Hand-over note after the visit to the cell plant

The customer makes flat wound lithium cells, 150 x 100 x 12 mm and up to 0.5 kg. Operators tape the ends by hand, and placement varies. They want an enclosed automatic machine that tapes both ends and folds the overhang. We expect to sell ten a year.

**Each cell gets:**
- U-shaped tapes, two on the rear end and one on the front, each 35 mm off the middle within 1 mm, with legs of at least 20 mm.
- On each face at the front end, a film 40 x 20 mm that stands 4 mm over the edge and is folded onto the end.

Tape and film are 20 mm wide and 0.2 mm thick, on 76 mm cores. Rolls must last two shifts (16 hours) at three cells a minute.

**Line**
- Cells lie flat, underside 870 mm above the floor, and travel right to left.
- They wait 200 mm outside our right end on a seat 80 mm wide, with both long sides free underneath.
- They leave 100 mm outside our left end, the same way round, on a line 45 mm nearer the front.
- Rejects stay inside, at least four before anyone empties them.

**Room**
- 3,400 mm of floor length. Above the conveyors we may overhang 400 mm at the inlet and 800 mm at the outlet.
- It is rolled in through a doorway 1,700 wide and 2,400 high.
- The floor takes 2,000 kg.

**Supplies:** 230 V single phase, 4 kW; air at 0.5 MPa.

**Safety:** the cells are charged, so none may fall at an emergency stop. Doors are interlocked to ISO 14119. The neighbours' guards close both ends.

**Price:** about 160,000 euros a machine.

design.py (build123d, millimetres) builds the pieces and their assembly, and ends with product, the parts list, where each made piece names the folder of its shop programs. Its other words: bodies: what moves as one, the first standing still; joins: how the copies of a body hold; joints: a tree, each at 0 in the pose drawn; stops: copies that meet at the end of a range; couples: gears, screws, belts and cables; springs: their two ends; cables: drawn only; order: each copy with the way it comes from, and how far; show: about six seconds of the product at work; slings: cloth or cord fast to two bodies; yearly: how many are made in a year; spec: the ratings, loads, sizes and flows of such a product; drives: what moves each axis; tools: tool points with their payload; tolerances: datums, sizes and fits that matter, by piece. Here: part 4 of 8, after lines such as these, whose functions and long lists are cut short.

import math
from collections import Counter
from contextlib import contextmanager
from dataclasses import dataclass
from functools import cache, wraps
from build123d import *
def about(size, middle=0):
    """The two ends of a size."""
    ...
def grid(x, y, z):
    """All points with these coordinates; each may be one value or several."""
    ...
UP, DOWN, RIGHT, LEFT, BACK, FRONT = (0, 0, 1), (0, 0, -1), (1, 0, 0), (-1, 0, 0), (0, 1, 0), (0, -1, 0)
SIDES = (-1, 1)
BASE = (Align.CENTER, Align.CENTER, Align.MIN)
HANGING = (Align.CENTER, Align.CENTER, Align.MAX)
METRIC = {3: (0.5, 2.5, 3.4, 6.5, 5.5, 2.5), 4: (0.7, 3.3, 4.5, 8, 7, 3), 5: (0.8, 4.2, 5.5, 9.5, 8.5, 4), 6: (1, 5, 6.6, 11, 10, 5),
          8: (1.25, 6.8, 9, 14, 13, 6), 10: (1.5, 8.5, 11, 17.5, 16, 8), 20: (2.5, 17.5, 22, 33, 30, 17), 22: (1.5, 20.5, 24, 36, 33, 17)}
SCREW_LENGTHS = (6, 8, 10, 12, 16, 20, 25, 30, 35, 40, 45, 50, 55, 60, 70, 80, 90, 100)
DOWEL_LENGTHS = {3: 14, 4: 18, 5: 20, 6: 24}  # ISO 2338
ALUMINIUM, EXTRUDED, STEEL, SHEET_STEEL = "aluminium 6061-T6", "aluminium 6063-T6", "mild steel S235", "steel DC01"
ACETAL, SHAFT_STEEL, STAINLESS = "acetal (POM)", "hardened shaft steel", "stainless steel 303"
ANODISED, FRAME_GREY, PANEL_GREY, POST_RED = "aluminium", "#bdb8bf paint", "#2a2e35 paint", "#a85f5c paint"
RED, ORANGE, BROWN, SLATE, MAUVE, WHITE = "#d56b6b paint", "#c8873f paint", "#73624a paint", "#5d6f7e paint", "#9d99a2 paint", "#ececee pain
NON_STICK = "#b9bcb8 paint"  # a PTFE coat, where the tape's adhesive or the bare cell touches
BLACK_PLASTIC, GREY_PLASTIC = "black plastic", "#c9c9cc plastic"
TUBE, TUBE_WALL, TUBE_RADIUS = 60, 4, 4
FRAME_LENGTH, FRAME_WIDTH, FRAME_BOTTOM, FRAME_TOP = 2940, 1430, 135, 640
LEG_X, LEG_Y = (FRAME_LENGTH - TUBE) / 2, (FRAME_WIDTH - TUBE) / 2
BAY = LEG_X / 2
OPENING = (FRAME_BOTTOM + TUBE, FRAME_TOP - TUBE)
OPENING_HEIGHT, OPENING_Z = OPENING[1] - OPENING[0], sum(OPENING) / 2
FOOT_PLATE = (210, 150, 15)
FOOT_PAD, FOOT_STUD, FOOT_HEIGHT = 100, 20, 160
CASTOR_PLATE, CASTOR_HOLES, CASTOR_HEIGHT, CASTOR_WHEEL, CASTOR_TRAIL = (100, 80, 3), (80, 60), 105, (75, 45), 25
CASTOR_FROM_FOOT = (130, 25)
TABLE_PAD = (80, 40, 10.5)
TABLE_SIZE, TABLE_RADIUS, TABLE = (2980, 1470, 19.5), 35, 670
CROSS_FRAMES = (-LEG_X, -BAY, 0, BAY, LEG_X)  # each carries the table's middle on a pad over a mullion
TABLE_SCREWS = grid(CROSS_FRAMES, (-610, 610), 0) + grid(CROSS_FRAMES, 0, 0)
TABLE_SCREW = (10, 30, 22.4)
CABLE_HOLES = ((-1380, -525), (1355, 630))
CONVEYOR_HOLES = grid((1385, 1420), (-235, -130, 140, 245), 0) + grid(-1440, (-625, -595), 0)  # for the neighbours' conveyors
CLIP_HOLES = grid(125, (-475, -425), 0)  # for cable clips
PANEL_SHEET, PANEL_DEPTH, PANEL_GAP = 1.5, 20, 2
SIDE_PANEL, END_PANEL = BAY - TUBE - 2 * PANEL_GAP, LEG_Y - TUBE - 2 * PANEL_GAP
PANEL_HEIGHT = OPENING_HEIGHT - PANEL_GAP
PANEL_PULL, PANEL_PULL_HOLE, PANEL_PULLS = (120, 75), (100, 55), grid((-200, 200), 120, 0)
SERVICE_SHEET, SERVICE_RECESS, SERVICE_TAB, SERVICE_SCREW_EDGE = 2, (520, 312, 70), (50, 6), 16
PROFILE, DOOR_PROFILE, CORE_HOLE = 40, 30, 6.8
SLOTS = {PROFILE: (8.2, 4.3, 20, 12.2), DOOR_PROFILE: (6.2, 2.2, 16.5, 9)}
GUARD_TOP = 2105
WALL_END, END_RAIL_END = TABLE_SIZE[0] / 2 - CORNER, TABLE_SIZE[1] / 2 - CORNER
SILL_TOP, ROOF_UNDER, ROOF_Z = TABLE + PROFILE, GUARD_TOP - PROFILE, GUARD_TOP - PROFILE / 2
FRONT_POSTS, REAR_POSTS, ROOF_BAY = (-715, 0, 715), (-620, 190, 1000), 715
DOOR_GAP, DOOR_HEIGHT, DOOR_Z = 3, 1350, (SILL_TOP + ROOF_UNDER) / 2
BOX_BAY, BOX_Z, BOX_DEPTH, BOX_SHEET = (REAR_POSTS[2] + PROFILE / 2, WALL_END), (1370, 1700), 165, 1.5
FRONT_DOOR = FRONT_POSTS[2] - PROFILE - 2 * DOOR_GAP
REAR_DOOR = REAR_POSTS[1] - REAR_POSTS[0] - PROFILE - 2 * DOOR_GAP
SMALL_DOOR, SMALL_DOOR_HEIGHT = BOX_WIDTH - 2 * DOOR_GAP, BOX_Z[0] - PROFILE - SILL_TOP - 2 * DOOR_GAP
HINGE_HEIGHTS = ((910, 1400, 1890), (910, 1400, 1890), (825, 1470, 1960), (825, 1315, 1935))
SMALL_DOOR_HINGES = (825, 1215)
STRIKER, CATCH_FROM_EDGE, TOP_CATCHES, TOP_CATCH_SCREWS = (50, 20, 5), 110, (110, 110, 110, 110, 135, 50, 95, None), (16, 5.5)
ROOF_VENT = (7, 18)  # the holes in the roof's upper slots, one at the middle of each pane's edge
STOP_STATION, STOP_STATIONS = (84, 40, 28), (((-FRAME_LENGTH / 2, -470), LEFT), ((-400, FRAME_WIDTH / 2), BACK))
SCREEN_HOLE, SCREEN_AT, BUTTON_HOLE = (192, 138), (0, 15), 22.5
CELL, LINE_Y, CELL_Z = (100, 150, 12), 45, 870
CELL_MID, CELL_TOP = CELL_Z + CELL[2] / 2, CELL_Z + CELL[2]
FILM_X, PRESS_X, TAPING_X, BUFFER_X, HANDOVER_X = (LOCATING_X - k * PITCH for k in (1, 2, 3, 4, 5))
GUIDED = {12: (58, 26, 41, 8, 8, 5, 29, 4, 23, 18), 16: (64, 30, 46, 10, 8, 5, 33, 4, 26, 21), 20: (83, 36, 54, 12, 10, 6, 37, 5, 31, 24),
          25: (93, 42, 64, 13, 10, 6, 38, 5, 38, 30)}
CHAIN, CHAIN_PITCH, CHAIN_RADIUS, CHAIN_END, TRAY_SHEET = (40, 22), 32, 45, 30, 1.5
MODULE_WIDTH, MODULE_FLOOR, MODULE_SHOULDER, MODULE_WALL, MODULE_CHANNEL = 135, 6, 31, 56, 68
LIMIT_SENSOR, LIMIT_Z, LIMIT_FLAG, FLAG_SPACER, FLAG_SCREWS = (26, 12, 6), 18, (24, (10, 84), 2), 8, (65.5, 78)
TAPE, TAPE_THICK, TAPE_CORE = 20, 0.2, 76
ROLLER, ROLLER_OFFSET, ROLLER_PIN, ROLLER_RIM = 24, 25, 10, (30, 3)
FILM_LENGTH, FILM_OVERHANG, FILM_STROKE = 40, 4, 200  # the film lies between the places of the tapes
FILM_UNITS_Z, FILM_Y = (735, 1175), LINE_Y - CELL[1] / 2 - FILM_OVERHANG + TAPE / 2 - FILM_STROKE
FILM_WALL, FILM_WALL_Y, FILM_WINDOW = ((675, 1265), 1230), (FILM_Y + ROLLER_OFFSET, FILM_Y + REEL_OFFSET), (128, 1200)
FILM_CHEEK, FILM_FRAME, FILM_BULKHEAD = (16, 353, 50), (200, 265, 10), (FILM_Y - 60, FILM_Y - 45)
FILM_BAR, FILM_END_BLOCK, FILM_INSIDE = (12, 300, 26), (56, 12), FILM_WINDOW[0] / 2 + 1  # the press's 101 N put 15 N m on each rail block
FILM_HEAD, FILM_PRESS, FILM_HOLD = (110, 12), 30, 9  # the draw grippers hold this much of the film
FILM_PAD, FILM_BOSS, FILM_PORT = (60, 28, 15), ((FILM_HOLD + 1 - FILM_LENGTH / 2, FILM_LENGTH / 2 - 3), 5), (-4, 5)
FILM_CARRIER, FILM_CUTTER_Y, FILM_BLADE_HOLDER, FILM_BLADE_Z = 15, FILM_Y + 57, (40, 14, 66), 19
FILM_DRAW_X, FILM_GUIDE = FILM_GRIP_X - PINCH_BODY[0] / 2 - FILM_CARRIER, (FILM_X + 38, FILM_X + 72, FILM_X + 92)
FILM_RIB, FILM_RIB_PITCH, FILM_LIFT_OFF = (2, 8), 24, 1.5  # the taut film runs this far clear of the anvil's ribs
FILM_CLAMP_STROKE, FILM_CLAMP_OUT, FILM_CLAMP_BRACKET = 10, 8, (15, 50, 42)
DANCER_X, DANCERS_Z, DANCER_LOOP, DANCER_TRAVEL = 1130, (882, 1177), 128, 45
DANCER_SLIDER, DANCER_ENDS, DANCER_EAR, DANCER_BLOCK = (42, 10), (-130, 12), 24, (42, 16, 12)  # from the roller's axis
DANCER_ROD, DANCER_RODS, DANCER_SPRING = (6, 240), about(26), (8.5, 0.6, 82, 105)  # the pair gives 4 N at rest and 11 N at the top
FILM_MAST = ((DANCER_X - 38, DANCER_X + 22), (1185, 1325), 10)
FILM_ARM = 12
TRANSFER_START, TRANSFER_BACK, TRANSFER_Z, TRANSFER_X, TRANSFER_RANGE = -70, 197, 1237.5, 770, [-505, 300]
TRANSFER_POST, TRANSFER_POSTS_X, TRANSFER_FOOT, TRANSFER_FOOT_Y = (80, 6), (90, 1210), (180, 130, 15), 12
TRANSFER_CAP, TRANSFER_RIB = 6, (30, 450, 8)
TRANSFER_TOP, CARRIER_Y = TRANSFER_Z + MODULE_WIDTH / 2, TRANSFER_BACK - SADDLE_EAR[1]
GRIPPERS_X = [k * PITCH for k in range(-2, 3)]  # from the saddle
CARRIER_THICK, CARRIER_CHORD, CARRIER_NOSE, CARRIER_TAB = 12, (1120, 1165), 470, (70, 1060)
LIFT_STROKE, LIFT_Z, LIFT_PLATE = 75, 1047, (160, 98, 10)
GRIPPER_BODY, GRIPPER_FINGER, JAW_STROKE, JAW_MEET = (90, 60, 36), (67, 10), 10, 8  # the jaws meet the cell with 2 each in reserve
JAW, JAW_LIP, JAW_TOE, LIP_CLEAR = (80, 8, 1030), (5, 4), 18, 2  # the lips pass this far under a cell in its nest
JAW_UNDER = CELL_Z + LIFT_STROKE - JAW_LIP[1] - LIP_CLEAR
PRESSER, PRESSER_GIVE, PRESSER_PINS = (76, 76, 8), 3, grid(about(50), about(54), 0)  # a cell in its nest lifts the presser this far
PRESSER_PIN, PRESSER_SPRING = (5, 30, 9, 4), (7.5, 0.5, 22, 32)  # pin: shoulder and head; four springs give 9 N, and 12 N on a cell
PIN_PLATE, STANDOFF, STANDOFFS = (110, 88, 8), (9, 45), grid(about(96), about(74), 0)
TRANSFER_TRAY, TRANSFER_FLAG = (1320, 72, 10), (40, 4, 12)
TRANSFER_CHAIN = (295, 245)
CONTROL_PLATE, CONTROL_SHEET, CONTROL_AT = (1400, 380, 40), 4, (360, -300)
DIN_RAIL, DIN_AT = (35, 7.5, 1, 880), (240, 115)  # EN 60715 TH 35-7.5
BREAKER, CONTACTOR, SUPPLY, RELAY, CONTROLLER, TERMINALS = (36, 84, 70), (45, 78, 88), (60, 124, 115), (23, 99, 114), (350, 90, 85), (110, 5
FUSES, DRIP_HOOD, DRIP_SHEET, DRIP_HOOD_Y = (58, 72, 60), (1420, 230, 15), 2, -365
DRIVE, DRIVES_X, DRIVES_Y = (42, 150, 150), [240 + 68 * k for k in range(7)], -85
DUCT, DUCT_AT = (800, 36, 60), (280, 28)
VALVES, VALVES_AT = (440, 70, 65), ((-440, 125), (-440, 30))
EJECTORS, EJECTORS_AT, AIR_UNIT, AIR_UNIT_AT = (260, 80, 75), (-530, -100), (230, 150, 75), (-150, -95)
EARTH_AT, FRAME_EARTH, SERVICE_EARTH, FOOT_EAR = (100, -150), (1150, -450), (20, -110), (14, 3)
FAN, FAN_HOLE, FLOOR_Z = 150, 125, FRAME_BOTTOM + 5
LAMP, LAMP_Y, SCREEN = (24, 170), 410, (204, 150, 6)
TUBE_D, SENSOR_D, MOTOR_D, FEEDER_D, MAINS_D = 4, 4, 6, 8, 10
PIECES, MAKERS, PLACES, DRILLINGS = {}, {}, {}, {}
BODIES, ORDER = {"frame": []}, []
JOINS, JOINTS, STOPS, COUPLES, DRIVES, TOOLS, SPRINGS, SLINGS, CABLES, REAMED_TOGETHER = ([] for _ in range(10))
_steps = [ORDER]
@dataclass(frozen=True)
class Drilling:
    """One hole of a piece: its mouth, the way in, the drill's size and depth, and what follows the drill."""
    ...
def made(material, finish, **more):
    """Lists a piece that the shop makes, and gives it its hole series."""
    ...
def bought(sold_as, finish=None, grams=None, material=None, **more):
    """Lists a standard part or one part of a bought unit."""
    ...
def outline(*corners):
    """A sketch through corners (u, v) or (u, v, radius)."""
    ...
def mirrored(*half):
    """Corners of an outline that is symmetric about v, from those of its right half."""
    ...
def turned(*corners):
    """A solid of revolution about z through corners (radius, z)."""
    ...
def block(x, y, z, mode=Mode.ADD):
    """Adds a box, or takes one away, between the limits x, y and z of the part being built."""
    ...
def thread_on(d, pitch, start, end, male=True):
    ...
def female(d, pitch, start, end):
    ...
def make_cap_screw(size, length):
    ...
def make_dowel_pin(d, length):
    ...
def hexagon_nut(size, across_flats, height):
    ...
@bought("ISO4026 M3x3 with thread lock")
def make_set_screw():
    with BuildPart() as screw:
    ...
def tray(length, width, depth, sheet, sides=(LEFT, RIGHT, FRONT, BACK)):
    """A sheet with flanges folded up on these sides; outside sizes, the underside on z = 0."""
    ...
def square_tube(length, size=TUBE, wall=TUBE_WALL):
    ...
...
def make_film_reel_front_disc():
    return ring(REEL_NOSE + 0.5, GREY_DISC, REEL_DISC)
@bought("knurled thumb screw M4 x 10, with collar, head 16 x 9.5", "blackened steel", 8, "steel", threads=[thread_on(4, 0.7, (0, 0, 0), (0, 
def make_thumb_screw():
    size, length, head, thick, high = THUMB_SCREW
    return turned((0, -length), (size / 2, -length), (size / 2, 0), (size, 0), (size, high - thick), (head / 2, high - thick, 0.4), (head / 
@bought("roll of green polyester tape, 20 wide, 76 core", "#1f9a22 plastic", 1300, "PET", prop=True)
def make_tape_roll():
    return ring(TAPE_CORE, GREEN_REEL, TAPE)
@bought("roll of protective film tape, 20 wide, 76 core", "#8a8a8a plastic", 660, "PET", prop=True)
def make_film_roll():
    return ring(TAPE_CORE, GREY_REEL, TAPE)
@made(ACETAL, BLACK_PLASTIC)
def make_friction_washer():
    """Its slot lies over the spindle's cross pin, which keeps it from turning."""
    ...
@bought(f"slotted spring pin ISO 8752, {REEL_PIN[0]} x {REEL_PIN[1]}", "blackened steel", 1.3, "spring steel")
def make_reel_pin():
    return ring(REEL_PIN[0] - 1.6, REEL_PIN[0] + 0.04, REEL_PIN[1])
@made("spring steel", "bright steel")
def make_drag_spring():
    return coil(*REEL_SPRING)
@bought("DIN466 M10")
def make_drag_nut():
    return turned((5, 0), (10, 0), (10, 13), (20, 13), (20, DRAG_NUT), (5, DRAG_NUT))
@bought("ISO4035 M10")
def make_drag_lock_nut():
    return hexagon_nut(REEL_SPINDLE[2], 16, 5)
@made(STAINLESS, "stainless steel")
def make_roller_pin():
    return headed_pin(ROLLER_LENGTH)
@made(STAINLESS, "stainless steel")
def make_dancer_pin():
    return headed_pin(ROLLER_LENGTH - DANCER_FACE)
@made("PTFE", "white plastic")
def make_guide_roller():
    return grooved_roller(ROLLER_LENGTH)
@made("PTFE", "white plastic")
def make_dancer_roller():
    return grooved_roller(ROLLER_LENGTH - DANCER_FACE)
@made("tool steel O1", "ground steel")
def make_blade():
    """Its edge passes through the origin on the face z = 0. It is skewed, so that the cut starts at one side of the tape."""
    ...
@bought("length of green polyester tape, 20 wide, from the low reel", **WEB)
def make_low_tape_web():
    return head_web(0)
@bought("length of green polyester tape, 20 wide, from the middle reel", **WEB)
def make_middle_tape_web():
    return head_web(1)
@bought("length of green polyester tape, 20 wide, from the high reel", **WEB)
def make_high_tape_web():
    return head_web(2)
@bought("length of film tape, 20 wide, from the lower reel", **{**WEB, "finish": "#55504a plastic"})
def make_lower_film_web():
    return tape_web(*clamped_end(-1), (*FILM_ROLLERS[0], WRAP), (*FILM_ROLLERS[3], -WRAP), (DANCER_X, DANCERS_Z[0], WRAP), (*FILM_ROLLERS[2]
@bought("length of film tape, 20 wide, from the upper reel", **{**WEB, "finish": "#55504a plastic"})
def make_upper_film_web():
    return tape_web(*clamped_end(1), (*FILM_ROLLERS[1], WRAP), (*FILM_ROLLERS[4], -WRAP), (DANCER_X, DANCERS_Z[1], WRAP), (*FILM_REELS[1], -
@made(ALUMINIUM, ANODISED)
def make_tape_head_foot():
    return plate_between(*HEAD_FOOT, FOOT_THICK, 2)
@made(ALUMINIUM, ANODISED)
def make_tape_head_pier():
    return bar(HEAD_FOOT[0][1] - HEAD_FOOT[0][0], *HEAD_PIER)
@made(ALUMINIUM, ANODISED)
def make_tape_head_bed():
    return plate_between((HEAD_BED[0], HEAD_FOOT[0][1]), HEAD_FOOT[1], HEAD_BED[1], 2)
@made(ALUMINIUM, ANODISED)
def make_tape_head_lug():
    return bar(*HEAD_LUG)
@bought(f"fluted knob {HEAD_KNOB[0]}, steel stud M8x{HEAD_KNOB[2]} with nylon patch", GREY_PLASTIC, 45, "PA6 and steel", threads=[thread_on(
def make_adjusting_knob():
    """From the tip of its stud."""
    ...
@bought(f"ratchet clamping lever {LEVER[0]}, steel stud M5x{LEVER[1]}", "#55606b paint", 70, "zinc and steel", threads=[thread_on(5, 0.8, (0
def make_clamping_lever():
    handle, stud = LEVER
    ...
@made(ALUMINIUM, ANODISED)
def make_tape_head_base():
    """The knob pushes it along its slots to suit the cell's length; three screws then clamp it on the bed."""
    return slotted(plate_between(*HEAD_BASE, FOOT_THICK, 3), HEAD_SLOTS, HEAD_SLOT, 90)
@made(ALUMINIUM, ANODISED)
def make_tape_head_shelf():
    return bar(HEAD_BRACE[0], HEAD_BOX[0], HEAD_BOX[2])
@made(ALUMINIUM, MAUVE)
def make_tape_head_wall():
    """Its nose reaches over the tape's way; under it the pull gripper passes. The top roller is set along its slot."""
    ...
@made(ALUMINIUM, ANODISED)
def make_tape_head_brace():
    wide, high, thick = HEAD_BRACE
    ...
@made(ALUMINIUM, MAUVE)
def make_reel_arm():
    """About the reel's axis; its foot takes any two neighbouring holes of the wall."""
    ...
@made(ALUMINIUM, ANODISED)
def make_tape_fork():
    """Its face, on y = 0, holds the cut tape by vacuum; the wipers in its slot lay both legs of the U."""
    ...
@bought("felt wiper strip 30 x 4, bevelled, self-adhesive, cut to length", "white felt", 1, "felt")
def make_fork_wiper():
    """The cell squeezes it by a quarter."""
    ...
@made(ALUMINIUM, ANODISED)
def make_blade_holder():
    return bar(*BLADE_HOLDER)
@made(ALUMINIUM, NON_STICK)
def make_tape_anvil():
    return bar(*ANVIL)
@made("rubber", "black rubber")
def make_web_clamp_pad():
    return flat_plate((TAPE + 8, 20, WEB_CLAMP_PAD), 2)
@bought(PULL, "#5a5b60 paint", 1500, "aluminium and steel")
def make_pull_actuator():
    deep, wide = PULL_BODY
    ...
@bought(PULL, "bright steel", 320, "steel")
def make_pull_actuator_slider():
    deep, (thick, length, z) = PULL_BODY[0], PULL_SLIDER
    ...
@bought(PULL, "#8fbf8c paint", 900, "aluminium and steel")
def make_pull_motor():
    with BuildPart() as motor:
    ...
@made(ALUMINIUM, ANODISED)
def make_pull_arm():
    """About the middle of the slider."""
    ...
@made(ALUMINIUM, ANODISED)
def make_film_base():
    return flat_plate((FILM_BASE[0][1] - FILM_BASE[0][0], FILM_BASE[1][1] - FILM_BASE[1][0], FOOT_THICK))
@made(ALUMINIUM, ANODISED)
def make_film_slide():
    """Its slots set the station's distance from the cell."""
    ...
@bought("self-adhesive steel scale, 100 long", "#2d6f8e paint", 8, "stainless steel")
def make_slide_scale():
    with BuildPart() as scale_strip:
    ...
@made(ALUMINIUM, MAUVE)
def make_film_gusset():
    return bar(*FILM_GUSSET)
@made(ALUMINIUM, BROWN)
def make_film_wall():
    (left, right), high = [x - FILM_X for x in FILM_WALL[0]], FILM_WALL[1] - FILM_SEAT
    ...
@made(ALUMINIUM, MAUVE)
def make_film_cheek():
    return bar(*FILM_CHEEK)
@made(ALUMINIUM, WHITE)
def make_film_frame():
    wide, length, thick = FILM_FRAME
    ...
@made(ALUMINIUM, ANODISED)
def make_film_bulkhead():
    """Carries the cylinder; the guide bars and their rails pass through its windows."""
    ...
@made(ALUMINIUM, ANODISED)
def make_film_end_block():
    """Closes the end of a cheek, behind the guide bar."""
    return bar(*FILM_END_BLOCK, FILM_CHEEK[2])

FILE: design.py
@bought(round_name(FILM_STROKE), "#e2e2e4 paint", 205, "stainless steel and aluminium", threads=NOSE_THREAD)
def make_film_cylinder_body():
    return round_body(FILM_STROKE)


FILM_HEAD_Y = FILM_Y - GUIDED[16][1] / 2 - FILM_HEAD[1]


@bought(round_name(FILM_STROKE), "chrome", 125, "stainless steel")
def make_film_cylinder_rod():
    return round_rod(FILM_STROKE, FILM_HEAD_Y - FILM_BULKHEAD[0])


@made(ALUMINIUM, MAUVE)
def make_film_guide_bar():
    return bar(*FILM_BAR)


def cross_head(reach):
    """Joins the guide bars of a film slide, and reaches toward the cell to carry the press cylinder."""
    with BuildPart() as head:
        with BuildSketch(Plane.XZ):
            add(outline(*mirrored((FILM_HEAD[0] / 2, -16, 4), (FILM_HEAD[0] / 2, 14, 4), (GUIDED[16][0] / 2, 30, 10), (GUIDED[16][0] / 2, reach, 4))))
        extrude(amount=-FILM_HEAD[1])
    return head.part


PRESS_REACH = CELL[2] / 2 + FILM_PRESS + FILM_PAD[2]  # from the cell's middle to the plate of a press cylinder


@made(ALUMINIUM, ANODISED)
def make_lower_cross_head():
    return cross_head(CELL_MID - PRESS_REACH - 14 - FILM_UNITS_Z[0])


@made(ALUMINIUM, ANODISED)
def make_upper_cross_head():
    return cross_head(FILM_UNITS_Z[1] - CELL_MID - PRESS_REACH - 14)


@made(ALUMINIUM, ANODISED)
def make_film_suction_pad():
    """Its boss takes the film between the draw gripper and the blade."""
    (wide, deep, high), (ends, boss) = FILM_PAD, FILM_BOSS
    with BuildPart() as pad:
        Box(wide, deep, high - boss, align=BASE)
        block(ends, about(TAPE), (0, high))
        with BuildSketch(Plane.XY.offset(high)):
            with Locations((sum(ends) / 2, 0)):
                RectangleRounded(ends[1] - ends[0] - 6, TAPE - 6, 3.5)
        extrude(amount=-1, mode=Mode.SUBTRACT)
    return pad.part


@made(ALUMINIUM, ANODISED)
def make_film_draw_carrier():
    """About the draw cylinder's plate; its wide part carries a gripper for each film."""
    with BuildPart() as carrier:
        with BuildSketch(Plane.YZ):
            add(outline((15, -12, 3), (15, 12, 3), (-27, 12, 6), (-27, 44, 3), (-92, 44, 3), (-92, -44, 3), (-27, -44, 3), (-27, -12, 6)))
        extrude(amount=FILM_CARRIER)
    return carrier.part


@made(ALUMINIUM, ANODISED)
def make_film_cutter_bracket():
    return bar(15, 85, 60)


@made(ALUMINIUM, ANODISED)
def make_film_blade_holder():
    return bar(*FILM_BLADE_HOLDER)


@made(ALUMINIUM, NON_STICK)
def make_film_anvil():
    """Lies between the two films. A clamp presses its film on two narrow ribs only; when it opens, the tensioner lifts the film off them."""
    (nose, leg, end), (rib, high), half = (x - FILM_X for x in FILM_GUIDE), FILM_RIB, TAPE / 2 + 2
    top, second = FILM_PRESS - FILM_LIFT_OFF - TAPE_THICK / 2, nose + FILM_RIB_PITCH
    upper = ((end, top - high), (second + rib, top - high, 6.5), (second + rib, top), (second, top), (second, top - high, 6.5), (nose + rib, top - high, 6.5), (nose + rib, top), (nose, top))
    with BuildPart() as anvil:
        with BuildSketch(Plane.XZ):
            add(outline(*upper, *[(u, -v, *r) for u, v, *r in reversed(upper)]))
        extrude(amount=half, both=True)
        block((leg, end), (0, ROLLER_OFFSET), about(2 * (top - high)))
    return anvil.part


@made(ALUMINIUM, ANODISED)
def make_film_mast():
    """Stands on the wall's top edge, flush with its face, and carries the top of the upper tensioner."""
    across, (low, top), lap = FILM_MAST
    thick = FILM_WALL_Y[1] - FILM_WALL_Y[0]
    with BuildPart() as mast:
        block([x - DANCER_X for x in across], (-thick, lap), (0, top - FILM_WALL[1]))
        block([x - DANCER_X for x in across], (0, lap), (low - FILM_WALL[1], 0))
    return mast.part


@made(ACETAL, BLACK_PLASTIC)
def make_dancer_slider():
    """About its roller's axis. Its ears run on the rods, and its nose meets the upper block."""
    (wide, thick), (low, top) = DANCER_SLIDER, DANCER_ENDS
    nose = top + DANCER_SPRING[2] - DANCER_TRAVEL
    with BuildPart() as slider:
        extrude(outline(*mirrored((wide / 2, low), (wide / 2, low + DANCER_EAR), (8, low + DANCER_EAR, 3.5), (8, top - DANCER_EAR, 3.5), (wide / 2, top - DANCER_EAR),
                                  (wide / 2, top), (4, top, 3.5), (4, nose))), amount=-thick)
    return slider.part


@made(ALUMINIUM, WHITE)
def make_dancer_block():
    return bar(*DANCER_BLOCK)


@bought(f"hardened and ground shaft {DANCER_ROD[0]} h6 x {DANCER_ROD[1]}", "ground steel", 53, "bearing steel")
def make_dancer_rod():
    return rod(*DANCER_ROD)


@made("spring steel", "bright steel")
def make_dancer_spring():
    return coil(*DANCER_SPRING)


@made(ALUMINIUM, ANODISED)
def make_film_clamp_bracket():
    return bar(*FILM_CLAMP_BRACKET)


@made(ALUMINIUM, MAUVE)
def make_film_reel_arm():
    with BuildPart() as arm:
        with BuildSketch(Plane.XZ):
            add(outline((-160, -25, 5), (25, -25, 12), (25, 25, 12), (-160, 25, 5)))
        extrude(amount=-FILM_ARM)
    return arm.part


@made(ALUMINIUM, MAUVE)
def make_film_reel_bracket():
    with BuildPart() as bracket:
        with BuildSketch(Plane.XZ):
            add(outline((-165, -175, 5), (-100, -175, 5), (-100, -25, 12), (25, -25, 12), (25, 25, 12), (-165, 25, 5)))
        extrude(amount=-FILM_ARM)
    return bracket.part


# ---------------------------------------------------------------- transfer
@made(STEEL, "#a296a6 paint")
def make_transfer_post():
    return square_tube(TRANSFER_TOP - TRANSFER_CAP - TABLE - TRANSFER_FOOT[2], *TRANSFER_POST)


@made(STEEL, "#a296a6 paint")
def make_transfer_cap():
    """Its slot vents the post."""
    return slotted(flat_plate((TRANSFER_POST[0], TRANSFER_POST[0], TRANSFER_CAP), TUBE_RADIUS), [(18, 0)], (50, 14), 90)


@made(STEEL, "#a296a6 paint")
def make_transfer_rib():
    wide, high, thick = TRANSFER_RIB
    with BuildPart() as rib:
        extrude(outline((0, 0), (wide, 0), (wide, high / 2), (6, high), (0, high)), amount=thick / 2, both=True)
    return rib.part


@made(STEEL, "#e2e2e4 paint")
def make_transfer_foot():
    with BuildPart() as foot:
        with BuildSketch():
            RectangleRounded(*TRANSFER_FOOT[:2], 5)
            with Locations(*grid(about(TRANSFER_FOOT[0] - 40), about(70), 0)):
                SlotOverall(24, 11, rotation=90, mode=Mode.SUBTRACT)
        extrude(amount=TRANSFER_FOOT[2])
    return foot.part


@made(ALUMINIUM, "#6f6f74 paint")
def make_transfer_carrier():
    """About the saddle: a truss with a tab for each gripper."""
    (low, chord), top, tip = [z - TRANSFER_Z for z in CARRIER_CHORD], MODULE_WIDTH / 2, GRIPPERS_X[-1] + CARRIER_TAB[0] / 2
    tab, half = CARRIER_TAB[1] - TRANSFER_Z, CARRIER_TAB[0] / 2
    tabs = [corner for x in GRIPPERS_X[3:] for corner in ((x - half, low, 8), (x - half, tab), (x + half, tab), (x + half, low, 8))][:-1]
    with BuildPart() as carrier:
        with BuildSketch(Plane.XZ):
            add(outline(*mirrored((half, tab), (half, low, 8), *tabs, (tip, chord + 15), (CARRIER_NOSE, top))))
            for side in SIDES:
                for window in (((80, chord), (230, chord), (230, top - 28), (80, top - 28)), ((390, chord), (tip - 50, chord), (CARRIER_NOSE - 8, top - 28), (390, top - 28))):
                    add(outline(*[(side * u, v, 6) for u, v in window]), mode=Mode.SUBTRACT)
        extrude(amount=CARRIER_THICK)
    return carrier.part


@made(ALUMINIUM, WHITE)
def make_gripper_plate():
    return flat_plate(LIFT_PLATE, 8)


GRIPPER_BORE, GRIPPER_RODS, GRIPPER_PISTON = 16, (18, -5), (-20, 8)  # each finger has a piston rod and a rack; a piston draws in with 75 N
WIDE_GRIPPER = f"wide parallel gripper, twin air cylinder {GRIPPER_BORE} x 20, fingers kept in step by rack and pinion, 45 N"


@bought(WIDE_GRIPPER, "#8c8f96 paint", 400, "aluminium")
def make_cell_gripper_body():
    with BuildPart() as body:
        Box(*GRIPPER_BODY, align=HANGING)
        with Locations(*[facing((0, side * y, -GRIPPER_BODY[2] / 2), RIGHT) for y in GRIPPER_RODS for side in SIDES]):
            Cylinder(4.05, GRIPPER_BODY[0], mode=Mode.SUBTRACT)
        with Locations(*[facing((side * (GRIPPER_PISTON[0] - JAW_STROKE), side * GRIPPER_RODS[0], -GRIPPER_BODY[2] / 2), (side, 0, 0)) for side in SIDES]):
            Cylinder(GRIPPER_BORE / 2, GRIPPER_PISTON[1] + JAW_STROKE, align=BASE, mode=Mode.SUBTRACT)
    return body.part


@bought(WIDE_GRIPPER, "#3a3d44 paint", 90, "aluminium and steel")
def make_cell_gripper_finger():
    reach, thick = GRIPPER_FINGER
    with BuildPart() as finger:
        block((reach, reach + thick), about(GRIPPER_BODY[1]), (-GRIPPER_BODY[2], -2))
        with Locations(*[facing((reach, y, -GRIPPER_BODY[2] / 2), LEFT) for y in GRIPPER_RODS]):
            Cylinder(4, reach - GRIPPER_PISTON[0], align=BASE)
        with Locations(facing((GRIPPER_PISTON[0], GRIPPER_RODS[0], -GRIPPER_BODY[2] / 2), RIGHT)):
            Cylinder(GRIPPER_BORE / 2 - 0.05, GRIPPER_PISTON[1], align=BASE)
    return finger.part


@made(ALUMINIUM, SLATE)
def make_gripper_jaw():
    """From its face on the finger; the toe grips the cell's side and the lip goes under it."""
    (wide, thick, top), reach = JAW, sum(GRIPPER_FINGER) - CELL[0] / 2 - JAW_MEET
    with BuildPart() as jaw:
        with BuildSketch(Plane.XZ):
            add(outline((thick, 0), (thick, top - JAW_UNDER), (0, top - JAW_UNDER), (0, JAW_TOE), (-reach, JAW_TOE), (-reach, JAW_LIP[1]), (-reach - JAW_LIP[0], JAW_LIP[1]), (-reach - JAW_LIP[0], 0)))
        extrude(amount=wide / 2, both=True)
        with BuildSketch(Plane.YZ):  # slots for setting its height
            with Locations(*grid(about(40), top - JAW_UNDER - 22, 0)):
                SlotOverall(26, 5.5, rotation=90)
        extrude(amount=thick, mode=Mode.SUBTRACT)
    return jaw.part


@made(ALUMINIUM, NON_STICK)
def make_cell_presser():
    """Its springs hold the cell in its nest while the jaws open and close, and on their lips while it is carried."""
    return flat_plate(PRESSER, 6)


@made(ACETAL, "#d9e4f7 plastic")
def make_pin_plate():
    """Guides the presser's pins."""
    return flat_plate(PIN_PLATE, 4)


@bought(f"shoulder screw {PRESSER_PIN[0]} f9 x {PRESSER_PIN[1]}, M4 with nylon patch", "blackened steel", 7, "steel", threads=[thread_on(4, 0.7, (0, 0, 0), (0, 0, -7))])
def make_presser_pin():
    d, length, head, high = PRESSER_PIN
    with BuildPart() as pin:
        add(turned((0, -7), (2, -7), (2, 0), (d / 2, 0), (d / 2, length), (head / 2, length), (head / 2, length + high), (0, length + high)))
        with BuildSketch(Plane.XY.offset(length + high)):
            RegularPolygon(1.25, 6, major_radius=False)
        extrude(amount=-2.4, mode=Mode.SUBTRACT)
    return pin.part


@made("spring steel", "bright steel")
def make_presser_spring():
    return coil(*PRESSER_SPRING)


@bought("round standoff 9 x 45, M4 at both ends", "bright steel", 20, "steel")
def make_standoff():
    return rod(*STANDOFF)

@made(SHEET_STEEL, "#9aa4b0 paint")
def make_transfer_chain_tray():
    return tray(*TRANSFER_TRAY, TRAY_SHEET, (FRONT, BACK))


CHAIN_TOP = TRANSFER_TOP + TRAY_SHEET + 2 * CHAIN_RADIUS + CHAIN[1]


@made(ALUMINIUM, "#8b8890 paint")
def make_transfer_chain_post():
    return bar(TRANSFER_FLAG[0], TRANSFER_FLAG[2], CHAIN_TOP - TRANSFER_TOP + 30)


@made(ALUMINIUM, "#9aa4b0 paint")
def make_transfer_chain_bracket():
    return flat_plate((TRANSFER_FLAG[0], 110, TRANSFER_FLAG[1]), 3)


@bought(CABLE_CHAIN, GREY_PLASTIC, 290, "PA6", flexible=True)
def make_transfer_cable_chain():
    return cable_chain(*TRANSFER_CHAIN)


# ---------------------------------------------------------------- cabinet inside and operator's controls
@made(SHEET_STEEL, FRAME_GREY)
def make_cabinet_floor():
    return bar(BAY - TUBE, FRAME_WIDTH - 2 * TUBE, PANEL_SHEET)


@made(SHEET_STEEL, PANEL_GREY)
def make_fan_panel():
    with BuildPart() as panel:
        add(cabinet_panel(SIDE_PANEL))
        Box(FAN_HOLE, FAN_HOLE, PANEL_SHEET, align=BASE, mode=Mode.SUBTRACT)
    return panel.part


def snap_in(flange, hole, depth, sheet):
    """A housing for a cut-out: its flange lies under z = 0, and two barbs catch behind the sheet."""
    with BuildPart() as housing:
        with BuildSketch():
            RectangleRounded(*flange[:2], 5)
        extrude(amount=-flange[2])
        Box(hole[0] - 0.4, hole[1] - 0.4, depth, align=BASE)
        with BuildSketch(Plane.YZ):
            add(outline(*mirrored((hole[1] / 2 + 0.5, sheet + 0.1), (hole[1] / 2 - 0.3, sheet + 6))))
        extrude(amount=15, both=True)
    return housing.part


def louvred(depth):
    with BuildPart() as housing:
        add(snap_in((FAN, FAN, 5), (FAN_HOLE, FAN_HOLE), depth, PANEL_SHEET))
        with Locations(*grid(0, list(range(-48, 49, 16)), 0)):
            Box(FAN_HOLE - 16, 9, 2 * depth + 10, mode=Mode.SUBTRACT)
    return housing.part


@bought("filter fan 24 V 5 W, 55 m3/h, snaps into a 125 cut-out", "#3b424b plastic", 420, "ABS")
def make_filter_fan():
    return louvred(65)


@bought("exhaust filter, snaps into a 125 cut-out", "#3b424b plastic", 160, "ABS")
def make_exhaust_filter():
    return louvred(24)


@made(STEEL, "zinc steel")
def make_control_plate():
    return tray(*CONTROL_PLATE, CONTROL_SHEET, (FRONT, BACK))


@made(STEEL, "zinc steel")
def make_plate_packer():
    """Fills the gap that lets the control plate slide in under the drip hood."""
    return flat_plate((50, 24, OPENING_HEIGHT - CONTROL_PLATE[1] - DRIP_SHEET), 3)


@made(SHEET_STEEL, FRAME_GREY)
def make_drip_hood():
    """Roofs the apparatus against whatever falls or runs through the table's cable holes."""
    return tray(*DRIP_HOOD, DRIP_SHEET, (BACK,))


@bought("DIN rail TH 35-7.5, 880 long", "zinc steel", 310, "steel")
def make_mounting_rail():
    wide, high, thick, length = DIN_RAIL
    with BuildPart() as rail:
        with BuildSketch(Plane.YZ):
            add(outline(*mirrored((13.5, 0), (13.5, high - thick), (wide / 2, high - thick), (wide / 2, high), (13.5 - thick, high), (13.5 - thick, thick))))
        extrude(amount=length / 2, both=True)
    return rail.part


def rail_module(size):
    """A housing that snaps over the rail's flanges, with a step for its terminals above and below."""
    (wide, high, deep), (half, top, thick) = size, (DIN_RAIL[0] / 2, *DIN_RAIL[1:3])
    hook = ((half + 0.05, top), (half + 0.05, top - thick - 0.05), (half - 0.5, top - thick - 0.05), (half + 0.5, 2), (half + 2, 2), (half + 2, top))
    with BuildPart() as module:
        with BuildSketch(Plane.YZ):
            add(outline(*mirrored(*hook, (high / 2, top), (high / 2, deep - 12), (high / 2 - 16, deep - 12), (high / 2 - 16, deep))))
        extrude(amount=wide / 2, both=True)
    return module.part


@bought("circuit breaker, two poles, C20, 230 V", "white plastic", 240, "PA6")
def make_main_breaker():
    return rail_module(BREAKER)


@bought("circuit breaker, two poles, C6, 230 V", "white plastic", 240, "PA6")
def make_control_breaker():
    return rail_module(BREAKER)


@bought("contactor 25 A, 230 V, coil 24 V 4 W, mirror contacts", "#4a4d52 plastic", 520, "PA6")
def make_contactor():
    return rail_module(CONTACTOR)


@bought("power supply 230 V to 24 V 10 A, 240 W, fused", "aluminium", 1000, "aluminium")
def make_power_supply():
    return rail_module(SUPPLY)


@bought("safety relay, two channels, manual reset, instant and delayed outputs, 24 V 2 W", "#e6c619 plastic", 210, "PA6")
def make_safety_relay():
    return rail_module(RELAY)


@bought("programmable controller, 160 inputs, 96 outputs, motion bus, 24 V 20 W", "#33363b plastic", 1900, "PC")
def make_controller():
    return rail_module(CONTROLLER)


@bought("strip of 18 terminal blocks, 4 mm2, 32 A", GREY_PLASTIC, 190, "PA6")
def make_terminal_strip():
    return rail_module(TERMINALS)


@bought("strip of 7 fuse terminals with T6.3 A cartridges and neutral links, 250 V", "#4a4d52 plastic", 150, "PA6")
def make_fuse_strip():
    return rail_module(FUSES)


def footed(size, ears):
    """A housing with a fixing ear at both ends of its width (0) or its height (1)."""
    reach = [size[k] + 2 * FOOT_EAR[0] * (k == ears) for k in (0, 1)]
    with BuildPart() as housing:
        Box(*size, align=BASE)
        chamfer(housing.edges().group_by(Axis.Z)[-1], 2)
        Box(*reach, FOOT_EAR[1], align=BASE)
    return housing.part


@bought("servo drive 230 V, 400 W, 2.8 A, 10 A peak, safe torque off, brake output", "#2f3237 plastic", 900, "PC and aluminium")
def make_servo_drive():
    return footed(DRIVE, 1)


@bought("slotted wiring duct 36 x 60 with lid, 800 long", GREY_PLASTIC, 380, "PVC")
def make_wiring_duct():
    with BuildPart() as duct:
        add(footed(DUCT, 0))
        Box(DUCT[0] - 4, DUCT[1] - 4, 2 * DUCT[2] - 8, mode=Mode.SUBTRACT)
        with BuildSketch():
            with Locations(*grid(about(DUCT[0] + FOOT_EAR[0]), 0, 0)):
                SlotOverall(9, 5)
        extrude(amount=FOOT_EAR[1], mode=Mode.SUBTRACT)
    return duct.part


@bought("valve island, 32 solenoid valves 5/2, 10 wide, 24 V 0.4 W each, bus node, 7 bar", "#d9dadc plastic", 2400, "PBT and aluminium")
def make_valve_island():
    return footed(VALVES, 0)


@bought("manifold of 16 vacuum ejectors with filters and vacuum switches, 24 V 16 W", "#d9dadc plastic", 1500, "PBT and aluminium")
def make_ejector_manifold():
    return footed(EJECTORS, 0)


@bought("air preparation unit G1/4: lockable valve, filter, regulator 0.5 MPa, soft-start and dump valve 24 V 2 W", "#8c8f96 paint", 1700, "aluminium")
def make_air_unit():
    return footed(AIR_UNIT, 0)


@bought("ring terminal M6 for the earth wire, 6 mm2", "tin", 4, "copper")
def make_earth_terminal():
    with BuildPart() as lug:
        Cylinder(6.5, 1, align=BASE)
        block((0, 22), about(6), (0, 1))
        block((12, 22), about(6), (0, 6))
    return lug.part


@bought("ISO4032 M6")
def make_earth_nut():
    return hexagon_nut(6, 10, 5.2)


def panel_part(head, size, length, bore=0):
    """Goes through a sheet from the side z < 0; a lock nut holds it."""
    return turned((bore / 2, -head[1]), (head[0] / 2, -head[1], 2), (head[0] / 2, 0), (size / 2, 0), (size / 2, 14), (size / 2 - 1.5, 14), (size / 2 - 1.5, length), (bore / 2, length))


def panel_thread(size):
    return [thread_on(size, 1.5, (0, 0, 0), (0, 0, 14))]


def lock_nut(size, grams):
    return bought(f"lock nut M{size} x 1.5", GREY_PLASTIC, grams, "PA6", threads=[female(size, 1.5, (0, 0, 0), (0, 0, 6))])


@lock_nut(20, 2)
def make_gland_nut():
    return hexagon_nut(20, 26, 6)


@lock_nut(22, 2)
def make_button_nut():
    return hexagon_nut(22, 27, 6)


@lock_nut(32, 5)
def make_instrument_nut():
    return hexagon_nut(32, 41, 6)


@bought("cable gland M20 x 1.5 with strain relief, for 10 mm cable", BLACK_PLASTIC, 12, "PA6", threads=panel_thread(20))
def make_cable_gland():
    return panel_part((24, 18), 20, 16, MAINS_D + 0.1)


@bought("bulkhead push-in union M20 x 1.5, 12 mm tube, 10 bar", "nickel", 45, "brass", threads=panel_thread(20))
def make_air_inlet():
    return panel_part((24, 12), 20, 28, 12.1)


@bought("main switch 32 A, 230 V, two poles, lockable", "#454a52 plastic", 140, "PA6", threads=panel_thread(32))
def make_main_switch():
    return panel_part((40, 10), 32, 60)


@bought("panel pressure gauge 40, 1 MPa", "#454a52 plastic", 70, "ABS", threads=panel_thread(32))
def make_pressure_gauge():
    return panel_part((40, 6), 32, 30)


@bought("push button 22 mm with lamp, 24 V", "white plastic", 35, "PA6", threads=panel_thread(22))
def make_push_button():
    return panel_part((29, 11), 22, 42)


@bought("emergency stop button 22 mm, two break contacts, 24 V", "#c8281e plastic", 60, "PA6", threads=panel_thread(22))
def make_emergency_stop():
    return panel_part((40, 30), 22, 42)


@bought("emergency stop station 84 x 40 for frame mounting, two break contacts, 24 V, with lead", "#e6c619 plastic", 70, "PP")
def make_stop_station():
    high = STOP_STATION[2]
    with BuildPart() as station:
        add(flat_plate(STOP_STATION, 8))
        add(turned((0, high), (11, high), (11, high + 12), (20, high + 12), (20, high + 24, 6), (0, high + 24)))
    return station.part


@bought("touch screen 7 inch, 24 V 10 W, snaps into a 192 x 138 cut-out", "white plastic", 600, "ABS and glass")
def make_touch_screen():
    return snap_in(SCREEN, SCREEN_HOLE, 28, BOX_SHEET)


@bought("signal lamp bar, three colours, 24 V 3 W", "#a9a4ae plastic", 130, "PC")
def make_signal_lamp():
    d, length = LAMP
    with BuildPart() as lamp:
        with Locations(facing((0, 0, d / 2 + 1), BACK)):
            Cylinder(d / 2 - 1, length)
            with Locations(*grid(0, 0, [k * length / 9 for k in range(-4, 5)])):
                Cylinder(d / 2, length / 12)
        Box(16, length + 2 * FOOT_EAR[0], FOOT_EAR[1], align=BASE)
    return lamp.part


@bought("photoelectric sensor, diffuse, 24 V, with lead", "#33363b plastic", 20, "PBT")
def make_tape_sensor():
    return bar(12, 20, ROLLER_OFFSET + 6)


@bought("proximity limit sensor, flat, 4 mm range, 24 V, with lead", "#e08a2c plastic", 12, "PBT")
def make_limit_sensor():
    return bar(*LIMIT_SENSOR)


# ====================================================================================================
# Layout: where each copy stands, what fastens it, and when it goes in
# ====================================================================================================
def rounded(vector):
    return tuple(round(value, 4) + 0.0 for value in vector)


def turn(place, way):
    return Vector(rounded((Location((0, 0, 0), place.orientation) * Pos(way)).position))


def facing(at, z, x=None):
    """The place at a point, with the piece's z and x along these ways."""
    return Plane(at, x_dir=x, z_dir=z).location


@dataclass(frozen=True)
class Copy:
    name: str
    piece: str
    place: Location
    body: str


def step(copies, way, travel=None):
    _steps[-1].append({"put": [getattr(copy, "name", copy) for copy in copies], "from": rounded(way), "travel": travel or 100})


def join(kind, first, *others):
    JOINS.extend([first.name, other.name, kind] for other in others)


def drive(joint, fixed, moving, rated, speed, peak=None, **more):
    DRIVES.append({"joint": joint, "by": [fixed.name, moving.name], "rated": rated, "peak": peak or rated, "speed": speed, **more})

class Station:
    """A frame of reference in the machine. Places, points and ways given to it are in its own coordinates."""

    def __init__(self, place=Location(), body="frame"):
        self.place, self.body = place, body

    def sub(self, place=Location(), body=None):
        return Station(self.place * (place if isinstance(place, Location) else Pos(place)), body or self.body)

    def on(self, body):
        return self.sub(body=body)

    def point(self, at):
        return rounded((self.place * Pos(at)).position)

    def way(self, way):
        return turn(self.place, way)

    def copy(self, make, at=(0, 0, 0), body=None):
        """A copy that a later step puts in."""
        name, place = getattr(make, "piece", make), self.sub(at).place
        PLACES.setdefault(name, []).append(place)
        copy = Copy(f"{name}-{len(PLACES[name])}", name, place, body or self.body)
        BODIES.setdefault(copy.body, []).append(copy.name)
        return copy

    def put(self, make, at=(0, 0, 0), way=UP, travel=None):
        """A copy, put in from this way as the next step."""
        return self.put_all(make, [at], way, travel)[0]

    def put_all(self, make, places, way=UP, travel=None):
        copies = [self.copy(make, at) for at in places]
        step(copies, self.way(way), travel)
        return copies

    def put_unit(self, parts, at=(0, 0, 0), way=UP, travel=None):
        """The parts (maker, body) of one bought unit, put in together."""
        copies = [self.copy(make, at, body) for make, body in parts]
        step(copies, self.way(way), travel)
        return copies

    @contextmanager
    def bench(self, name, way=UP, travel=None):
        """What is put inside is built on the bench, and goes in as one."""
        _steps.append([])
        yield
        steps = _steps.pop()
        _steps[-1].append({"group": name, "steps": steps})
        step(["@" + name], self.way(way), travel)

    def drill(self, copy, at, way, d, depth, **more):
        """A hole in this copy's piece, and so in all its copies."""
        back = copy.place.inverse() * self.place
        hole = Drilling(rounded((back * Pos(at)).position), rounded(turn(back, way)), d, round(depth, 2), **more)
        holes = DRILLINGS.setdefault(copy.piece, [])
        if not any(math.dist(h.at, hole.at) < 0.01 and h.way == hole.way and h.d == d for h in holes):
            holes.append(hole)

    def tap(self, copy, at, way, size, engaged, wall=None):
        """A thread for a screw that goes in this far: blind, or through a wall of that thickness."""
        pitch, core = METRIC[size][:2]
        if wall:
            self.drill(copy, at, way, core, wall, through=True, thread=size, thread_depth=wall)
        elif "bought" in PIECES[copy.piece]:
            self.drill(copy, at, way, core, engaged + 1, through=True, thread=size, thread_depth=engaged + 1)
        else:
            deep = math.ceil(engaged + 2 * pitch)
            self.drill(copy, at, way, core, math.ceil(deep + 3 * pitch), thread=size, thread_depth=deep)

    def screw(self, size, upper, lower, points, way, grip, sink=0, wall=None, bite=None, gap=0, via=(), drill=True, travel=None, singly=False):
        """Cap screws through upper into lower. points lie on the face where the thread begins, way points to the heads,
        and grip is what they clamp. sink: the counterbore's depth. wall: lower is this thick and is tapped through.
        gap: free length before a slot nut. via: (copy, thickness) of pieces in between, from the head down.
        A patch on the thread locks them: a liquid would craze the plastic housings that some of them hold."""
        clear, sink_d = METRIC[size][2:4]
        way, seat = Vector(way), grip - sink
        length = max(n for n in SCREW_LENGTHS if n <= seat + gap + (bite or wall or 2 * size + 1) + 0.01)
        name = f"Cap screw M{size}x{length}"
        PIECES[name], MAKERS[name] = {"bought": f"ISO4762 M{size}x{length} with nylon patch"}, lambda: make_cap_screw(size, length)
        for point in map(Vector, points):
            level = grip
            for copy, thick in ((upper, grip - sum(thick for _, thick in via)), *via):
                counterbore = {"sink_d": sink_d, "sink_depth": sink} if sink and copy is upper else {}
                if drill or copy is not upper:
                    self.drill(copy, point + way * level, -way, clear, thick, through=True, **counterbore)
                level -= thick
            if lower:
                self.tap(lower, point, -way, size, length - seat, wall)
        screws = [self.copy(name, facing(Vector(point) + way * seat, way), (lower or upper).body) for point in points]
        for batch in [[screw] for screw in screws] if singly else [screws]:
            step(batch, self.way(way), travel or length + sink + 2)
        return screws

    def dowel(self, d, upper, lower, points, way, grip, wall=None, travel=None, singly=False):
        """Dowel pins through upper into lower, given as screws are. Their holes are reamed through both once the two are aligned and screwed tight.
        A bought unit comes with one locating hole and one slot, and the pins are then fast in upper."""
        way, engaged = Vector(way), min(wall or 2 * d, 2 * d)
        length = DOWEL_LENGTHS[d]
        name = f"Dowel pin {d}x{length}"
        PIECES[name], MAKERS[name] = {"bought": f"ISO2338 {d}x{length}"}, lambda: make_dowel_pin(d, length)
        on_unit, line = "bought" in PIECES[lower.piece], (Vector(points[1]) - Vector(points[0])).normalized()
        for point, slot in zip(map(Vector, points), (None, rounded(turn(lower.place.inverse() * self.place, line)) if on_unit else None)):
            self.drill(upper, point + way * grip, -way, d, grip, through=True, reamed=True)
            self.drill(lower, point, -way, d, wall or engaged + 1, through=bool(wall) or on_unit, reamed=True, slot=slot)
        places = [facing(Vector(point) - way * engaged, way) for point in points]
        for batch in [[place] for place in places] if singly else [places]:
            join("press", upper if on_unit else lower, *self.on(lower.body).put_all(name, batch, way, travel or grip + engaged + 2))
        if not on_unit and [upper.piece, lower.piece] not in REAMED_TOGETHER:
            REAMED_TOGETHER.append([upper.piece, lower.piece])

    def joint(self, name, kind, at, axis, limits=None, **more):
        """A joint on this station's body; the body that it moves has the joint's name."""
        JOINTS.append({"name": name, "type": kind, "on": self.body, "moves": name, "at": self.point(at), "axis": rounded(self.way(axis)),
                       **({"range": limits} if limits else {}), **more})
        return self.on(name)

    def corners(self, *points):
        """Corners of a cable's way that are fast to this station's body."""
        return [(self.body, Vector(self.point(at))) for at in points]


def copies_of(name):
    piece = MAKERS[name]()
    return [piece.located(place) for place in PLACES[name]]


MACHINE = Station()


def piece_entry(name):
    """A piece's entry in the product, with the threads of its hole series."""
    tapped = [female(h.thread, METRIC[h.thread][0], h.at, rounded(Vector(h.at) + Vector(h.way) * h.thread_depth)) for h in DRILLINGS.get(name, []) if h.thread]
    threads = PIECES[name].get("threads", []) + tapped
    return {**PIECES[name], **({"threads": threads} if threads else {})}


def base_frame():
    """The welded frame on its feet and castors. Returns its rails by (way outward, upper) and its cross members by (x, upper)."""
    m, low, high = MACHINE, FRAME_BOTTOM + TUBE / 2, FRAME_TOP - TUBE / 2
    rails, members, legs = {}, {}, {}
    for level, make in ((low, make_frame_bottom_rail), (high, make_frame_top_rail)):
        if level == high:
            mullions = {(x, y): m.put(make_frame_mullion, (x, y, OPENING_Z)) for x, y, _ in grid((-BAY, 0, BAY), (-LEG_Y, LEG_Y), 0) + grid(CROSS_FRAMES, 0, 0)}
        for side in SIDES:
            rails[(0, side, 0), level] = m.put(make, facing((0, side * LEG_Y, level), RIGHT, BACK))
        for x in (-BAY, 0, BAY):
            members[x, level] = m.put(make_frame_cross_member, facing((x, 0, level), BACK, RIGHT))
            join("weld", members[x, level], rails[FRONT, level], rails[BACK, level])
        if level == low:
            floors = m.put_all(make_cabinet_floor, grid([k * BAY / 2 for k in (-3, -1, 1, 3)], 0, FLOOR_Z))
            for floor in floors:
                join("weld", floor, rails[FRONT, level], rails[BACK, level])
            legs = {(x, y): m.put(make_frame_leg, (x * LEG_X, y * LEG_Y, (FRAME_BOTTOM + FRAME_TOP) / 2)) for x in SIDES for y in SIDES}
        for side in SIDES:
            rails[(side, 0, 0), level] = members[side * LEG_X, level] = m.put(make_frame_end_rail, facing((side * LEG_X, 0, level), BACK, RIGHT))
    for level in (low, high):
        for (x, y), leg in legs.items():
            join("weld", leg, rails[(x, 0, 0), level], rails[(0, y, 0), level])
        for (x, y), mullion in mullions.items():
            join("weld", mullion, rails[(0, y / LEG_Y, 0), level] if y else members[x, level])
    pads = [m.put(make_table_pad, facing((x, y, FRAME_TOP), UP, BACK)) for x, y, _ in TABLE_SCREWS]
    for pad, (x, y, _) in zip(pads, TABLE_SCREWS):
        join("weld", pad, members[x, high])
        m.drill(members[x, high], (x, y, FRAME_TOP), DOWN, METRIC[TABLE_SCREW[0]][2], TUBE_WALL, through=True)  # room for the screw's tip
    tabs = []
    for y, across in ((TUBE / 2, 1), (LEG_Y - TUBE / 2, -1)):
        for z, level, upward in ((OPENING[0], low, 1), (OPENING[1], high, -1)):
            at = (FRAME_LENGTH / 2 - SERVICE_SHEET - SERVICE_TAB[1] / 2, y, z)
            tab = m.put(make_service_tab, facing(at, RIGHT, (0, across, 0) if across == upward else (0, 0, upward)), RIGHT)
            join("weld", tab, rails[RIGHT, level])
            tabs.append((tab, (FRAME_LENGTH / 2 - SERVICE_SHEET, y + across * SERVICE_SCREW_EDGE, z + upward * SERVICE_SCREW_EDGE)))
    under, feet = FRAME_BOTTOM - FOOT_PLATE[2], []
    for x, inward in ((-LEG_X, 1), (0, -1), (LEG_X, -1)):
        for side in SIDES:
            middle = (x + inward * (FOOT_PLATE[0] - TUBE) / 2, side * (FRAME_WIDTH - FOOT_PLATE[1]) / 2, FRAME_BOTTOM - FOOT_PLATE[2] / 2)
            plate = m.put(make_foot_plate, facing(middle, (0, 0, -side * inward), (inward, 0, 0)), DOWN)
            join("weld", plate, rails[(0, side, 0), low], legs[-inward, side] if x else members[0, low])
            feet.append((plate, x, inward, side))
    for plate, x, inward, side in feet:
        y, face = side * LEG_Y, Vector(turn(plate.place, UP)).Z
        castor_at = (x + inward * CASTOR_FROM_FOOT[0], y - side * CASTOR_FROM_FOOT[1], under)
        holes = grid(about(CASTOR_HOLES[0], castor_at[0]), about(CASTOR_HOLES[1], castor_at[1]), under)
        for u, v, size in [(x, y, FOOT_STUD)] + [(u, v, 6) for u, v, _ in holes]:
            m.tap(plate, (u, v, FRAME_BOTTOM if face > 0 else under), (0, 0, -face), size, 0, wall=FOOT_PLATE[2])
        if not x:
            m.drill(rails[(0, side, 0), low], (x, y, FRAME_BOTTOM), UP, 24, TUBE_WALL, through=True)
        castor = m.put(make_castor, Pos(castor_at) * Rot(0, 0, 180 * (x > 0 > side)), DOWN)
        m.screw(6, castor, None, holes, DOWN, CASTOR_PLATE[2], bite=13)
        with m.bench(f"foot {len(PLACES['Castor'])}", DOWN):
            m.put(make_levelling_foot, (x, y, 0))
            m.put_all(make_foot_nut, grid(x, y, (26, under - 18)))
    earth_stud(m.sub(facing((*FRAME_EARTH, FLOOR_Z + PANEL_SHEET), UP, LEFT)), floors[-1], PANEL_SHEET)
    return *({(key, level == high): tube for (key, level), tube in tubes.items()} for tubes in (rails, members)), pads, tabs


def table(pads):
    top = MACHINE.put(make_table, (0, 0, TABLE))
    for pad, (x, y, _) in zip(pads, TABLE_SCREWS):
        MACHINE.drill(top, (x, y, TABLE), DOWN, METRIC[10][2], TABLE_SIZE[2], through=True, sink_d=TABLE_SCREW[2])
        MACHINE.tap(pad, (x, y, TABLE - TABLE_SIZE[2]), DOWN, 10, 0, wall=TABLE_PAD[2])
    MACHINE.put_all(make_table_screw, [(x, y, TABLE) for x, y, _ in TABLE_SCREWS])
    for x, y, _ in CONVEYOR_HOLES:
        MACHINE.tap(top, (x, y, TABLE), DOWN, 8, 0, wall=TABLE_SIZE[2])
    for x, y in CABLE_HOLES:
        for u, v, _ in grid((-40, 40), 0, 0) + grid(0, (-40, 40), 0):
            MACHINE.tap(top, (x + u, y + v, TABLE), DOWN, 4, 8)
    for x, y, _ in CLIP_HOLES:
        MACHINE.tap(top, (x, y, TABLE), DOWN, 4, 8)
    lug = MACHINE.sub(facing((*FRAME_EARTH, TABLE - TABLE_SIZE[2]), DOWN, LEFT))
    lug.screw(6, lug.put(make_earth_terminal), top, [(0, 0, 0)], UP, 1, bite=9, travel=100)
    return top


def table_bushes(make, holes, travel=30):
    join("snap", TABLE_TOP, *MACHINE.put_all(make, [(x, y, TABLE) for x, y in holes], travel=travel))


def cabinet_panels(rails):
    """Lift-off panels, each on two magnetic catches."""
    bays = [(make_fan_panel if side > 0 and abs(x) == 3 else make_side_panel, (x * BAY / 2, side * FRAME_WIDTH / 2), (0, side, 0)) for side in SIDES for x in (-3, -1, 1, 3)]
    bays += [(make_end_panel, (x * FRAME_LENGTH / 2, y * LEG_Y / 2), (x, 0, 0)) for x, y in ((-1, -1), (-1, 1), (1, -1))]
    catches = {}
    for _, (x, y), out in bays:
        for top, z, way in ((False, OPENING[0], UP), (True, OPENING[1], DOWN)):
            seat = MACHINE.sub(facing((x, y, z), way, Vector(way).cross(Vector(out))))
            catches[x, y, top] = seat.put(make_panel_magnet, way=FRONT, travel=60)
            seat.screw(4, catches[x, y, top], rails[out, top], [(0, 40, 0)], UP, 6, wall=TUBE_WALL, bite=6, travel=30)
    for number, (make, (x, y), out) in enumerate(bays, 1):
        inward = -Vector(out)
        bay = MACHINE.sub(facing((x, y, OPENING[0] + PANEL_HEIGHT / 2), inward, Vector(UP).cross(inward)))
        with bay.bench(f"panel {number}", DOWN):
            panel = bay.put(make)
            join("snap", panel, *bay.put_all(make_panel_pull, PANEL_PULLS, DOWN))
            if make is make_fan_panel:
                join("snap", panel, bay.put(make_filter_fan if x > 0 else make_exhaust_filter, way=DOWN))
                fan_bay = bay
        join("magnet", panel, catches[x, y, False], catches[x, y, True])
    return fan_bay


def butt_screw(station, through, into, points, way, size=PROFILE):
    """M8 screws through one profile, their heads on the floor of its slot, into the core holes of another's end."""
    station.screw(8, through, into, points, way, size, sink=SLOTS[size][3] + 0.5, bite=23)


def slot_nuts(station, make, points, face, along, size=PROFILE):
    """Nuts under the lips of the slot that opens toward face; they slide in from the end that along points to."""
    places = [facing(Vector(point) - Vector(face) * SLOTS[size][1], face, Vector(along).cross(Vector(face))) for point in points]
    return station.put_all(make, places, along) if places else []


def door_list():
    """Each door: wall (-1 front), hinge post's face, way from there to the handle, width, height, middle height, hinge heights."""
    half = PROFILE / 2
    front = ((-WALL_END, 1), (-half, -1), (half, 1), (WALL_END, -1))
    rear = ((-WALL_END, 1), (REAR_POSTS[1] - half, -1), (REAR_POSTS[1] + half, 1))
    doors = [(-1, x, way, FRONT_DOOR, DOOR_HEIGHT, DOOR_Z, hinges) for (x, way), hinges in zip(front, HINGE_HEIGHTS)]
    doors += [(1, x, way, REAR_DOOR, DOOR_HEIGHT, DOOR_Z, hinges) for (x, way), hinges in zip(rear, HINGE_HEIGHTS)]
    return doors + [(1, WALL_END, -1, SMALL_DOOR, SMALL_DOOR_HEIGHT, SILL_TOP + DOOR_GAP + SMALL_DOOR_HEIGHT / 2, SMALL_DOOR_HINGES)]


def door_switch(side, post_face, way, width):
    """Stands on the table behind a door's lock side. Its own frame: y into the guard."""
    s = MACHINE.sub(facing((post_face + way * (DOOR_GAP + width - CATCH_FROM_EDGE), side * TABLE_SIZE[1] / 2, TABLE), UP, (-side, 0, 0)))
    switch = s.put(make_door_switch)
    s.screw(4, switch, TABLE_TOP, grid(about(36), PROFILE + 14, 0), UP, 6)
    return s, switch


def roof_vents(rail, x, y):
    for spot in grid(x, y, GUARD_TOP):
        MACHINE.drill(rail, spot, DOWN, *ROOF_VENT)
